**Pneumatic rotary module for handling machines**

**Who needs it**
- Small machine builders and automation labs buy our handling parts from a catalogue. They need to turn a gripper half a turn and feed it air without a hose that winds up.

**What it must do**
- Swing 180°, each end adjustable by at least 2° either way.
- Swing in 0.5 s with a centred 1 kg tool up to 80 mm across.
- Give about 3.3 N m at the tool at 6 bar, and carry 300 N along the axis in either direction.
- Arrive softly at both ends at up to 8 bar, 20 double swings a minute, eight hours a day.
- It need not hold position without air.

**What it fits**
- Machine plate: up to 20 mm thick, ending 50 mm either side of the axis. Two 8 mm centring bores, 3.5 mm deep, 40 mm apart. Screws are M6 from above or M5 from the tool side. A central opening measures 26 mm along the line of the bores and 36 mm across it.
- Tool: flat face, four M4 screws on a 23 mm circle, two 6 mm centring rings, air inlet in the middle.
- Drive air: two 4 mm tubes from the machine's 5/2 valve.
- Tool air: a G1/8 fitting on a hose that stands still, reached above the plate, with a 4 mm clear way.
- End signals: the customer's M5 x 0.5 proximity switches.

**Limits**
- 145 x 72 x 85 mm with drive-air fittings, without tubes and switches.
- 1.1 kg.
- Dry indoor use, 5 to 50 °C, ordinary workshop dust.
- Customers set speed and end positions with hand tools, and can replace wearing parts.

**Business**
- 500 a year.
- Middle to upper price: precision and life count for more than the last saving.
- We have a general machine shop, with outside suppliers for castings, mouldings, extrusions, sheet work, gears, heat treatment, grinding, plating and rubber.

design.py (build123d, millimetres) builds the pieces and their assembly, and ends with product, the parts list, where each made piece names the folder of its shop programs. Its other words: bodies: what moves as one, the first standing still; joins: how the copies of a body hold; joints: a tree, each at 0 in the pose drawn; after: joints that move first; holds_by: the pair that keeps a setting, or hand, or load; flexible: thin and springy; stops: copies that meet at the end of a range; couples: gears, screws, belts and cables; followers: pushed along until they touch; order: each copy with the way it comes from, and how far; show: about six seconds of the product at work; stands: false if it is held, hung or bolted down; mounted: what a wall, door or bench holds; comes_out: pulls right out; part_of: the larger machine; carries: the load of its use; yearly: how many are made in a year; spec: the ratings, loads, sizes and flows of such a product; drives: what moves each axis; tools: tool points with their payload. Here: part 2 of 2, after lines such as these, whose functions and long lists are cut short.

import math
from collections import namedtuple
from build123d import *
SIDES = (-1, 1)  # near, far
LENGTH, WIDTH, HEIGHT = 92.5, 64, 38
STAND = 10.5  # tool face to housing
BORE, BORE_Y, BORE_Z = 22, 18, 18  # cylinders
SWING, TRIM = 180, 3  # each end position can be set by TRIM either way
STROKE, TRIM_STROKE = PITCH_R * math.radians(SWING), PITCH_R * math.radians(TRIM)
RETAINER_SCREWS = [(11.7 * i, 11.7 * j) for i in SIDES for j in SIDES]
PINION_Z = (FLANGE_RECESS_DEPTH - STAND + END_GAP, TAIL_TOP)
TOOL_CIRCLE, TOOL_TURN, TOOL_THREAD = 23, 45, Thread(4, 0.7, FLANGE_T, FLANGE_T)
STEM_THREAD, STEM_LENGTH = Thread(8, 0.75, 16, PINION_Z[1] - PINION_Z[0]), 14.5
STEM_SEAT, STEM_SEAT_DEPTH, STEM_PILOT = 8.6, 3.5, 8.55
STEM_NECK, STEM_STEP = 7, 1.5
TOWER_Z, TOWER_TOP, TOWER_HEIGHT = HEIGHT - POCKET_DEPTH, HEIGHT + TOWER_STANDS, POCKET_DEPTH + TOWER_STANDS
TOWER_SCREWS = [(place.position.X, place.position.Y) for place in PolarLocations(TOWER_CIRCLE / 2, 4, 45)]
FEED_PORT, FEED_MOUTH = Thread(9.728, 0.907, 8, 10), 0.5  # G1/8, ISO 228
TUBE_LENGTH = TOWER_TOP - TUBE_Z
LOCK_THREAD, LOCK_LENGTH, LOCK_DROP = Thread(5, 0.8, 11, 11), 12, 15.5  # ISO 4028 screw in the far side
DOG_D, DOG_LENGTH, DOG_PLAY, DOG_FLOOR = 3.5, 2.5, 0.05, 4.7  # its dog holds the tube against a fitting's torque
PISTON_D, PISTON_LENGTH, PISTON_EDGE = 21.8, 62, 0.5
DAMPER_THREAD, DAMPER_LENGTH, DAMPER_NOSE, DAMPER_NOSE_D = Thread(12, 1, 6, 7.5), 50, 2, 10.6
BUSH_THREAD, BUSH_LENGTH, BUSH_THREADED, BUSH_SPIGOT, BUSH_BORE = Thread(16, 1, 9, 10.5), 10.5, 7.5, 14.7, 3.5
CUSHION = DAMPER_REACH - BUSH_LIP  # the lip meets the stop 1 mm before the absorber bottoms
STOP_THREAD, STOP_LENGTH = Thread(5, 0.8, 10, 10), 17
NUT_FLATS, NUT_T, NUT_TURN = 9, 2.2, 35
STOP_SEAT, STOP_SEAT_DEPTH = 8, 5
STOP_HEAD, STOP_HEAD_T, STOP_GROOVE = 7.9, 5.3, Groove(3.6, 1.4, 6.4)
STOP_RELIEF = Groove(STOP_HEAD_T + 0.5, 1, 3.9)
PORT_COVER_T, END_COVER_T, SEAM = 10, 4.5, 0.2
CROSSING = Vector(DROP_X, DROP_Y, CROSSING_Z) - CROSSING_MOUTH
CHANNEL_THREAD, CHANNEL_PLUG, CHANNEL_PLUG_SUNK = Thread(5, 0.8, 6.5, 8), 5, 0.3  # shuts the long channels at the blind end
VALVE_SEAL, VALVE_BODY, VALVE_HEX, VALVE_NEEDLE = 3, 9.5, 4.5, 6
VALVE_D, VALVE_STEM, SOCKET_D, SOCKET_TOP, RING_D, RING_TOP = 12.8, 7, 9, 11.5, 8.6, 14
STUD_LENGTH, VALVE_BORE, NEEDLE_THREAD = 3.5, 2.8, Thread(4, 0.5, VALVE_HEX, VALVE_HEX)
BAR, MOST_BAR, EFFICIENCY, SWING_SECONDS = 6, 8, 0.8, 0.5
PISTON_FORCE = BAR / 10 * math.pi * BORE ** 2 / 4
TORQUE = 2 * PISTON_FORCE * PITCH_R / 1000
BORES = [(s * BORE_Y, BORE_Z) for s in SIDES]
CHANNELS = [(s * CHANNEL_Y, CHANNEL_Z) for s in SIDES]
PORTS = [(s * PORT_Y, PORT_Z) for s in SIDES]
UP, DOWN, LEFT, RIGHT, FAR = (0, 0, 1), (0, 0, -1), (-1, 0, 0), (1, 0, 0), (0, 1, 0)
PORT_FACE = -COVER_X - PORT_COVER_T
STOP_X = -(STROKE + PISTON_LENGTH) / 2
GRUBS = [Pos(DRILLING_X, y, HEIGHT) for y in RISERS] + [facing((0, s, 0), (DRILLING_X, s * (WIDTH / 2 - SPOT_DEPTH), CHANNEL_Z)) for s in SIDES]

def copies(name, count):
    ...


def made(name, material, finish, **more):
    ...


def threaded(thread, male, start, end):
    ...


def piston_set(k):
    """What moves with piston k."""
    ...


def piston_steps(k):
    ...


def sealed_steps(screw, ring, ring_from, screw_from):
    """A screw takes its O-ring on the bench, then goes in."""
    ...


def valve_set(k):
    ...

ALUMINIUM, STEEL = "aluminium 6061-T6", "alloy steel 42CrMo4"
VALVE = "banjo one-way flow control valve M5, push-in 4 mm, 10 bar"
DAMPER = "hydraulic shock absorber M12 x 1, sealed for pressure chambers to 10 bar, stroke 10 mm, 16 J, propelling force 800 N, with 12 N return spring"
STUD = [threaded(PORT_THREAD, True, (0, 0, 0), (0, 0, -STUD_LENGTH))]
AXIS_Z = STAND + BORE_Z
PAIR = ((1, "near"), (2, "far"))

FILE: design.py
TRIM_TURN = 360 * TRIM_STROKE / STOP_THREAD.pitch
NUT_OFF = 360 * math.ceil((STOP_LENGTH - STOP_X + PORT_FACE) / STOP_THREAD.pitch)
WHOLE_STROKE = [-TRIM_STROKE, STROKE + TRIM_STROKE]
STOPS_BACK = {f"{side} trim": TRIM_TURN for k, side in PAIR}
SOCKETS = [(PORT_FACE - VALVE_SEAL - VALVE_BODY / 2, y, STAND + z + SOCKET_TOP - 5) for y, z in PORTS]

product = {
    "name": "Pneumatic swivel module, 180 degrees, with centre feed-through",
    "yearly": 500,
    "pieces": {
        **made("Housing", ALUMINIUM, "#6f665b anodised"),
        **made("Port cover", ALUMINIUM, "#5d5740 anodised", threads=[threaded(STOP_THREAD, False, (-STOP_SEAT_DEPTH, y, z), (-PORT_COVER_T, y, z)) for y, z in BORES]),
        **made("End cover", ALUMINIUM, "#55534a anodised"),
        **made("Feed housing", ALUMINIUM, "#756b58 anodised"),
        **made("Port gasket", "rubber NBR", "black rubber"),
        **made("End gasket", "rubber NBR", "black rubber"),
        **made("Rack piston", STEEL, "steel", threads=[threaded(BUSH_THREAD, False, (-PISTON_LENGTH / 2, 0, 0), (BUSH_THREAD.length - PISTON_LENGTH / 2, 0, 0))]),
        **made("Stop bush", STEEL, "steel", threads=[threaded(BUSH_THREAD, True, (0, 0, 0), (0, 0, -BUSH_THREADED)),
                                                     threaded(DAMPER_THREAD, False, (0, 0, -BUSH_LENGTH), (0, 0, DAMPER_THREAD.length - BUSH_LENGTH))]),
        **made("Stop screw", STEEL, "nickel", threads=[threaded(STOP_THREAD, True, (0, 0, STOP_HEAD_T + STOP_RELIEF.width), (0, 0, STOP_LENGTH))]),
        **made("Lock nut", "free-cutting steel 11SMnPb30", "#8a6428 zinc steel", threads=[threaded(STOP_THREAD, False, (0, 0, 0), (0, 0, NUT_T))]),
        **made("Pinion", STEEL, "steel", threads=[threaded(STEM_THREAD, False, (0, 0, PINION_Z[0] + STEM_SEAT_DEPTH), (0, 0, PINION_Z[0] + STEM_THREAD.length))]),
        **made("Bearing retainer", "stainless steel 304", "stainless steel"),
        **made("Output flange", STEEL, "nickel"),
        **made("Flange screw", STEEL, "nickel", threads=[threaded(STEM_THREAD, True, (0, 0, -2 * STEM_STEP), (0, 0, -STEM_LENGTH))]),
        **made("Feed tube", STEEL, "#6e5c44 nickel", threads=[threaded(FEED_PORT, False, (0, 0, TUBE_LENGTH), (0, 0, TUBE_LENGTH - FEED_PORT.length))]),
        **made("Centring sleeve", "stainless steel 420", "stainless steel"),
        **made("Switch holder", ALUMINIUM, "#55534a anodised"),
        "Switch cam": {"bought": "ISO2338 4x8"},
        "Holder screw": {"bought": "ISO4762 M2.5x12", "finish": "blackened steel"},
        "Tower screw": {"bought": "ISO7380 M2.5x8", "finish": "blackened steel"},
        "Tube lock screw": {"bought": "dog point set screw M5 x 12, ISO 4028", "material": "steel", "finish": "blackened steel", "grams": 1.3,
                            "threads": [threaded(LOCK_THREAD, True, (0, 0, LOCK_LENGTH), (0, 0, DOG_LENGTH))]},
        "Channel plug": {"bought": f"ISO4026 M5x{CHANNEL_PLUG}", "finish": "zinc steel"},
        "Dowel": {"bought": "ISO2338 2.5x6"},
        "Port cover screw": {"bought": "ISO4762 M2.5x12", "finish": "blackened steel"},
        "End cover screw": {"bought": "ISO4762 M2.5x6", "finish": "blackened steel"},
        "Tie screw": {"bought": "ISO4762 M4x12", "finish": "blackened steel"},
        "Retainer screw": {"bought": "ISO10642 M2.5x6", "finish": "blackened steel"},
        "Grub screw": {"bought": "ISO4026 M3x3", "finish": "#6f9fc4 zinc steel"},
        "Screw plug": {"bought": "blanking screw M5 with hexagon socket and O-ring recess", "material": "brass", "finish": "#9c8750 brass", "grams": 1.6, "threads": STUD},
        "Top sealing ball": {"bought": "BALL 2.5"},
        "Side sealing ball": {"bought": "BALL 3.5"},
        "Piston seal": {"bought": "ORING 18x2", "material": "rubber NBR"},
        "Stem seal": {"bought": "ORING 7x1", "material": "rubber NBR"},
        "Rotary seal": {"bought": "ORING 5.5x1.5", "material": "rubber NBR"},
        "Stop seal": {"bought": "ORING 6x1", "material": "rubber NBR"},
        "Plug seal": {"bought": "ORING 5x1", "material": "rubber NBR"},
        "Guide ring": {"bought": "split piston guide band 22 x 19 x 2.5", "material": "PTFE", "finish": "#8a6f4d plastic", "grams": 0.6, "flexible": True},
        "Shaft seal": {"bought": "shaft sealing ring G 14 x 20 x 3, NBR", "material": "rubber NBR", "finish": "black rubber", "grams": 1},
        **{f"{name} bearing {ring}": {"bought": f"BEARING {number}"} for name, number in (("Main", 6902), ("Tail", 6801)) for ring in ("inner", "outer")},
        "Damper body": {"bought": DAMPER, "material": "steel", "finish": "nickel", "grams": 23.5,
                        "threads": [threaded(DAMPER_THREAD, True, (0, 0, -DAMPER_NOSE), (0, 0, 5 - DAMPER_LENGTH))]},
        "Damper rod": {"bought": DAMPER, "material": "steel", "finish": "chrome", "grams": 1.2},
        "Valve screw": {"bought": VALVE, "material": "brass", "finish": "#9c8750 brass", "grams": 4,
                        "threads": STUD + [threaded(NEEDLE_THREAD, False, (0, 0, VALVE_SEAL + VALVE_BODY + VALVE_HEX), (0, 0, VALVE_SEAL + VALVE_BODY))]},
        "Valve body": {"bought": VALVE, "material": "brass", "finish": "#9c8750 brass", "grams": 7},
        "Valve needle": {"bought": VALVE, "material": "stainless steel", "finish": "stainless steel", "grams": 1,
                         "threads": [threaded(NEEDLE_THREAD, True, (0, 0, VALVE_HEX), (0, 0, 0))]},
        "Valve collar": {"bought": VALVE, "material": "PA6", "finish": "black plastic", "grams": 0.2},
        "Release ring": {"bought": VALVE, "material": "acetal (POM)", "finish": "#a9b1bb plastic", "grams": 0.2},
    },
    "bodies": {
        "frame": ["Housing-1"],
        "output": ["Pinion-1", "Output flange-1", "Switch cam-1", "Flange screw-1", "Stem seal-1", "Main bearing inner-1", "Tail bearing inner-1"],
        "near piston": piston_set(1),
        "far piston": piston_set(2),
        "near rod": ["Damper rod-1"],
        "far rod": ["Damper rod-2"],
        **{f"{side} stop": [f"Stop screw-{k}", f"Stop seal-{k}"] for k, side in PAIR},
        **{f"{side} nut": [f"Lock nut-{k}"] for k, side in PAIR},
    },
    "joins": [
        *[[part, "Housing-1", "press"] for part in ("Top sealing ball-1", "Side sealing ball-1", "Centring sleeve-1", *copies("Dowel", 4))],
        ["Shaft seal-1", "Feed housing-1", "press"],
        ["Main bearing inner-1", "Pinion-1", "press"],
        ["Tail bearing outer-1", "Housing-1", "press"],
        ["Pinion-1", "Output flange-1", "press"],
        ["Switch cam-1", "Output flange-1", "press"],
        *[[screw, "Port cover-1", "glue"] for screw in copies("Grub screw", len(GRUBS))],
        *[[screw, "Housing-1", "glue"] for screw in copies("Retainer screw", len(RETAINER_SCREWS)) + copies("Channel plug", len(CHANNELS))],
        *[[screw, "Feed housing-1", "glue"] for screw in (*copies("Tower screw", len(TOWER_SCREWS)), "Tube lock screw-1")],
        ["Flange screw-1", "Pinion-1", "glue"],
        *[[f"{part}-{k}", f"Stop bush-{k}", "glue"] for part in ("Rack piston", "Damper body") for k in (1, 2)],
    ],
    "joints": [
        {"name": "swivel", "type": "hinge", "on": "frame", "moves": "output", "at": (0, 0, AXIS_Z), "axis": UP, "range": [-TRIM, SWING + TRIM], "after": STOPS_BACK},
        {"name": "near stroke", "type": "slide", "on": "frame", "moves": "near piston", "at": (-STROKE / 2, -BORE_Y, AXIS_Z), "axis": RIGHT, "range": WHOLE_STROKE, "after": STOPS_BACK},
        {"name": "far stroke", "type": "slide", "on": "frame", "moves": "far piston", "at": (STROKE / 2, BORE_Y, AXIS_Z), "axis": LEFT, "range": WHOLE_STROKE, "after": STOPS_BACK},
        *[{"name": f"{side} trim", "type": "screw", "on": "frame", "moves": f"{side} stop", "at": (PORT_FACE, y, AXIS_Z), "axis": LEFT, "pitch": STOP_THREAD.pitch,
           "range": [-TRIM_TURN, TRIM_TURN], "after": {f"{side} lock": 360, "near stroke": STROKE / 2}, "holds_by": [f"Lock nut-{k}", "Port cover-1"]}
          for (k, side), (y, z) in zip(PAIR, BORES)],
        *[{"name": f"{side} lock", "type": "screw", "on": f"{side} stop", "moves": f"{side} nut", "at": (PORT_FACE, y, AXIS_Z), "axis": LEFT, "pitch": STOP_THREAD.pitch,
           "range": [0, NUT_OFF], "comes_out": True} for (k, side), (y, z) in zip(PAIR, BORES)],
        {"name": "near damper", "type": "slide", "on": "near piston", "moves": "near rod", "at": (STOP_X + BUSH_LENGTH, -BORE_Y, AXIS_Z), "axis": LEFT, "range": [0, CUSHION]},
        {"name": "far damper", "type": "slide", "on": "far piston", "moves": "far rod", "at": (STOP_X + STROKE + BUSH_LENGTH, BORE_Y, AXIS_Z), "axis": LEFT, "range": [-CUSHION, 0]},
    ],
    "stops": [
        {"joint": "swivel", "at": -TRIM, "between": ["Stop bush-1", "Stop screw-1"]},
        {"joint": "swivel", "at": SWING + TRIM, "between": ["Stop bush-2", "Stop screw-2"]},
    ],
    "couples": [
        {"follows": "swivel", "drive": "near stroke", "ratio": SWING / STROKE, "between": ["Pinion-1", "Rack piston-1"]},
        {"follows": "far stroke", "drive": "swivel", "ratio": STROKE / SWING, "between": ["Rack piston-2", "Pinion-1"]},
    ],
    "followers": [
        {"joint": "near damper", "between": ["Damper rod-1", "Stop screw-1"], "toward": 1},
        {"joint": "far damper", "between": ["Damper rod-2", "Stop screw-2"], "toward": 1},
    ],
    # Supply: air at 6 bar from the machine's 5/2 valve, which ends at the two push-in sockets. The module has no electrics.
    # The near port turns the flange to 180 degrees, the far port back to 0; each feeds two diagonally opposite chambers.
    "drives": [{"joint": "near stroke", "by": ["Housing-1", "Rack piston-1"], "rated": round(2 * EFFICIENCY * PISTON_FORCE), "peak": round(2 * PISTON_FORCE),
                "speed": round(STROKE / SWING_SECONDS)}],
    "tools": [{"on": "Output flange-1", "at": (0, 0, 0), "payload_kg": 1}],
    "order": [
        {"put": ["Housing-1"]},
        {"put": ["Top sealing ball-1"], "from": UP, "travel": 10},
        {"put": ["Side sealing ball-1"], "from": tuple(-CROSSING.normalized()), "travel": 10},
        {"put": ["Dowel-1", "Dowel-2"], "from": LEFT, "travel": 10},
        {"put": ["Dowel-3", "Dowel-4"], "from": RIGHT, "travel": 10},
        {"put": copies("Channel plug", 2), "from": RIGHT, "travel": 10},
        {"group": "feed-through", "steps": [
            {"put": ["Feed housing-1"]},
            {"put": ["Shaft seal-1"], "from": UP, "travel": 10},
            {"group": "sealed tube", "steps": [{"put": ["Feed tube-1"]}, {"put": ["Rotary seal-1"], "from": DOWN, "travel": 8}]},
            {"put": ["@sealed tube"], "from": UP, "travel": 50},
            {"put": ["Tube lock screw-1"], "from": FAR, "travel": 15}]},
        {"put": ["@feed-through"], "from": UP, "travel": 20},
        {"put": copies("Tower screw", 4), "from": DOWN, "travel": 45},
        {"put": ["Tail bearing outer-1", "Tail bearing inner-1"], "from": DOWN, "travel": 35},
        *piston_steps(1),
        *piston_steps(2),
        {"group": "pinion", "steps": [{"put": ["Pinion-1"]}, {"put": ["Main bearing outer-1", "Main bearing inner-1"], "from": DOWN, "travel": 15}]},
        {"put": ["@pinion"], "from": DOWN, "travel": 35},
        {"put": ["Bearing retainer-1"], "from": DOWN, "travel": 10},
        {"put": copies("Retainer screw", 4), "from": DOWN, "travel": 12},
        {"group": "flange", "steps": [{"put": ["Output flange-1"]}, {"put": ["Switch cam-1"], "from": LEFT, "travel": 10}]},
        {"put": ["@flange"], "from": DOWN, "travel": 12},
        *sealed_steps("Flange screw-1", "Stem seal-1", UP, DOWN),
        {"put": copies("Switch holder", 2), "from": DOWN, "travel": 12},
        {"put": copies("Holder screw", 4), "from": DOWN, "travel": 20},
        {"group": "port cover", "steps": [
            {"put": ["Port cover-1"]},
            *[step for k in (1, 2) for step in sealed_steps(f"Stop screw-{k}", f"Stop seal-{k}", RIGHT, RIGHT)],
            {"put": copies("Lock nut", 2), "from": LEFT, "travel": 10},
            {"put": copies("Grub screw", 3), "from": UP, "travel": 8},
            {"put": ["Grub screw-4"], "from": (0, -1, 0), "travel": 8},
            {"put": ["Grub screw-5"], "from": FAR, "travel": 8},
            *[step for k in (1, 2) for step in sealed_steps(f"Screw plug-{k}", f"Plug seal-{k}", RIGHT, LEFT)],
            {"put": copies("Port gasket", 2), "from": RIGHT, "travel": 10}]},
        {"put": ["@port cover"], "from": LEFT, "travel": 15},
        {"put": [*copies("Port cover screw", 3), "Tie screw-1"], "from": LEFT, "travel": 25},
        {"group": "end cover", "steps": [{"put": ["End cover-1"]}, {"put": copies("End gasket", 2), "from": LEFT, "travel": 10}]},
        {"put": ["@end cover"], "from": RIGHT, "travel": 10},
        {"put": copies("End cover screw", 6), "from": RIGHT, "travel": 12},
        {"put": valve_set(1), "from": LEFT, "travel": 15},
        {"put": valve_set(2), "from": LEFT, "travel": 15},
        {"put": ["Centring sleeve-1"], "from": UP, "travel": 40},
    ],
    "show": [
        {"move": {"near stroke": STROKE}, "seconds": 1.5},
        {"move": {"near stroke": 0}, "seconds": 1.5},
        {"move": {"near stroke": STROKE}, "seconds": 1.5},
        {"move": {"near stroke": 0}, "seconds": 1.5},
    ],
    "carries": [{"on": ["Output flange-1"], "newtons": 300}],
    "stands": False,
    "mounted": ["Housing-1"],
    "part_of": "handling robot",
    "spec": {
        "grams": 990,
        "mates": [["Feed tube-1", "G1/8"], ["Output flange-1", f"PCD {TOOL_CIRCLE}"]],
        "work": [{"drive": "near stroke", "by": "fluid", "out": "swivel", "travel": SWING, "newtons": round(1000 * EFFICIENCY * TORQUE), "rated": round(2 * PISTON_FORCE)}],
        "loads": [{"joint": "swivel", "newton_metres": round(TORQUE * MOST_BAR / BAR, 1)}, {"in": "Housing-1", "bar": MOST_BAR}],
        "flows": [
            *[{"of": "air", "bar": BAR, "in": socket, "out": (end * (LENGTH / 2 - 0.3), -end * s * BORE_Y, AXIS_Z + 6.5)} for s, socket in zip(SIDES, SOCKETS) for end in SIDES],
            {"of": "air", "bar": BAR, "in": (0, 0, STAND + TOWER_TOP - 2), "out": (0, 0, 2), "bore": 4},
        ],
    },
}
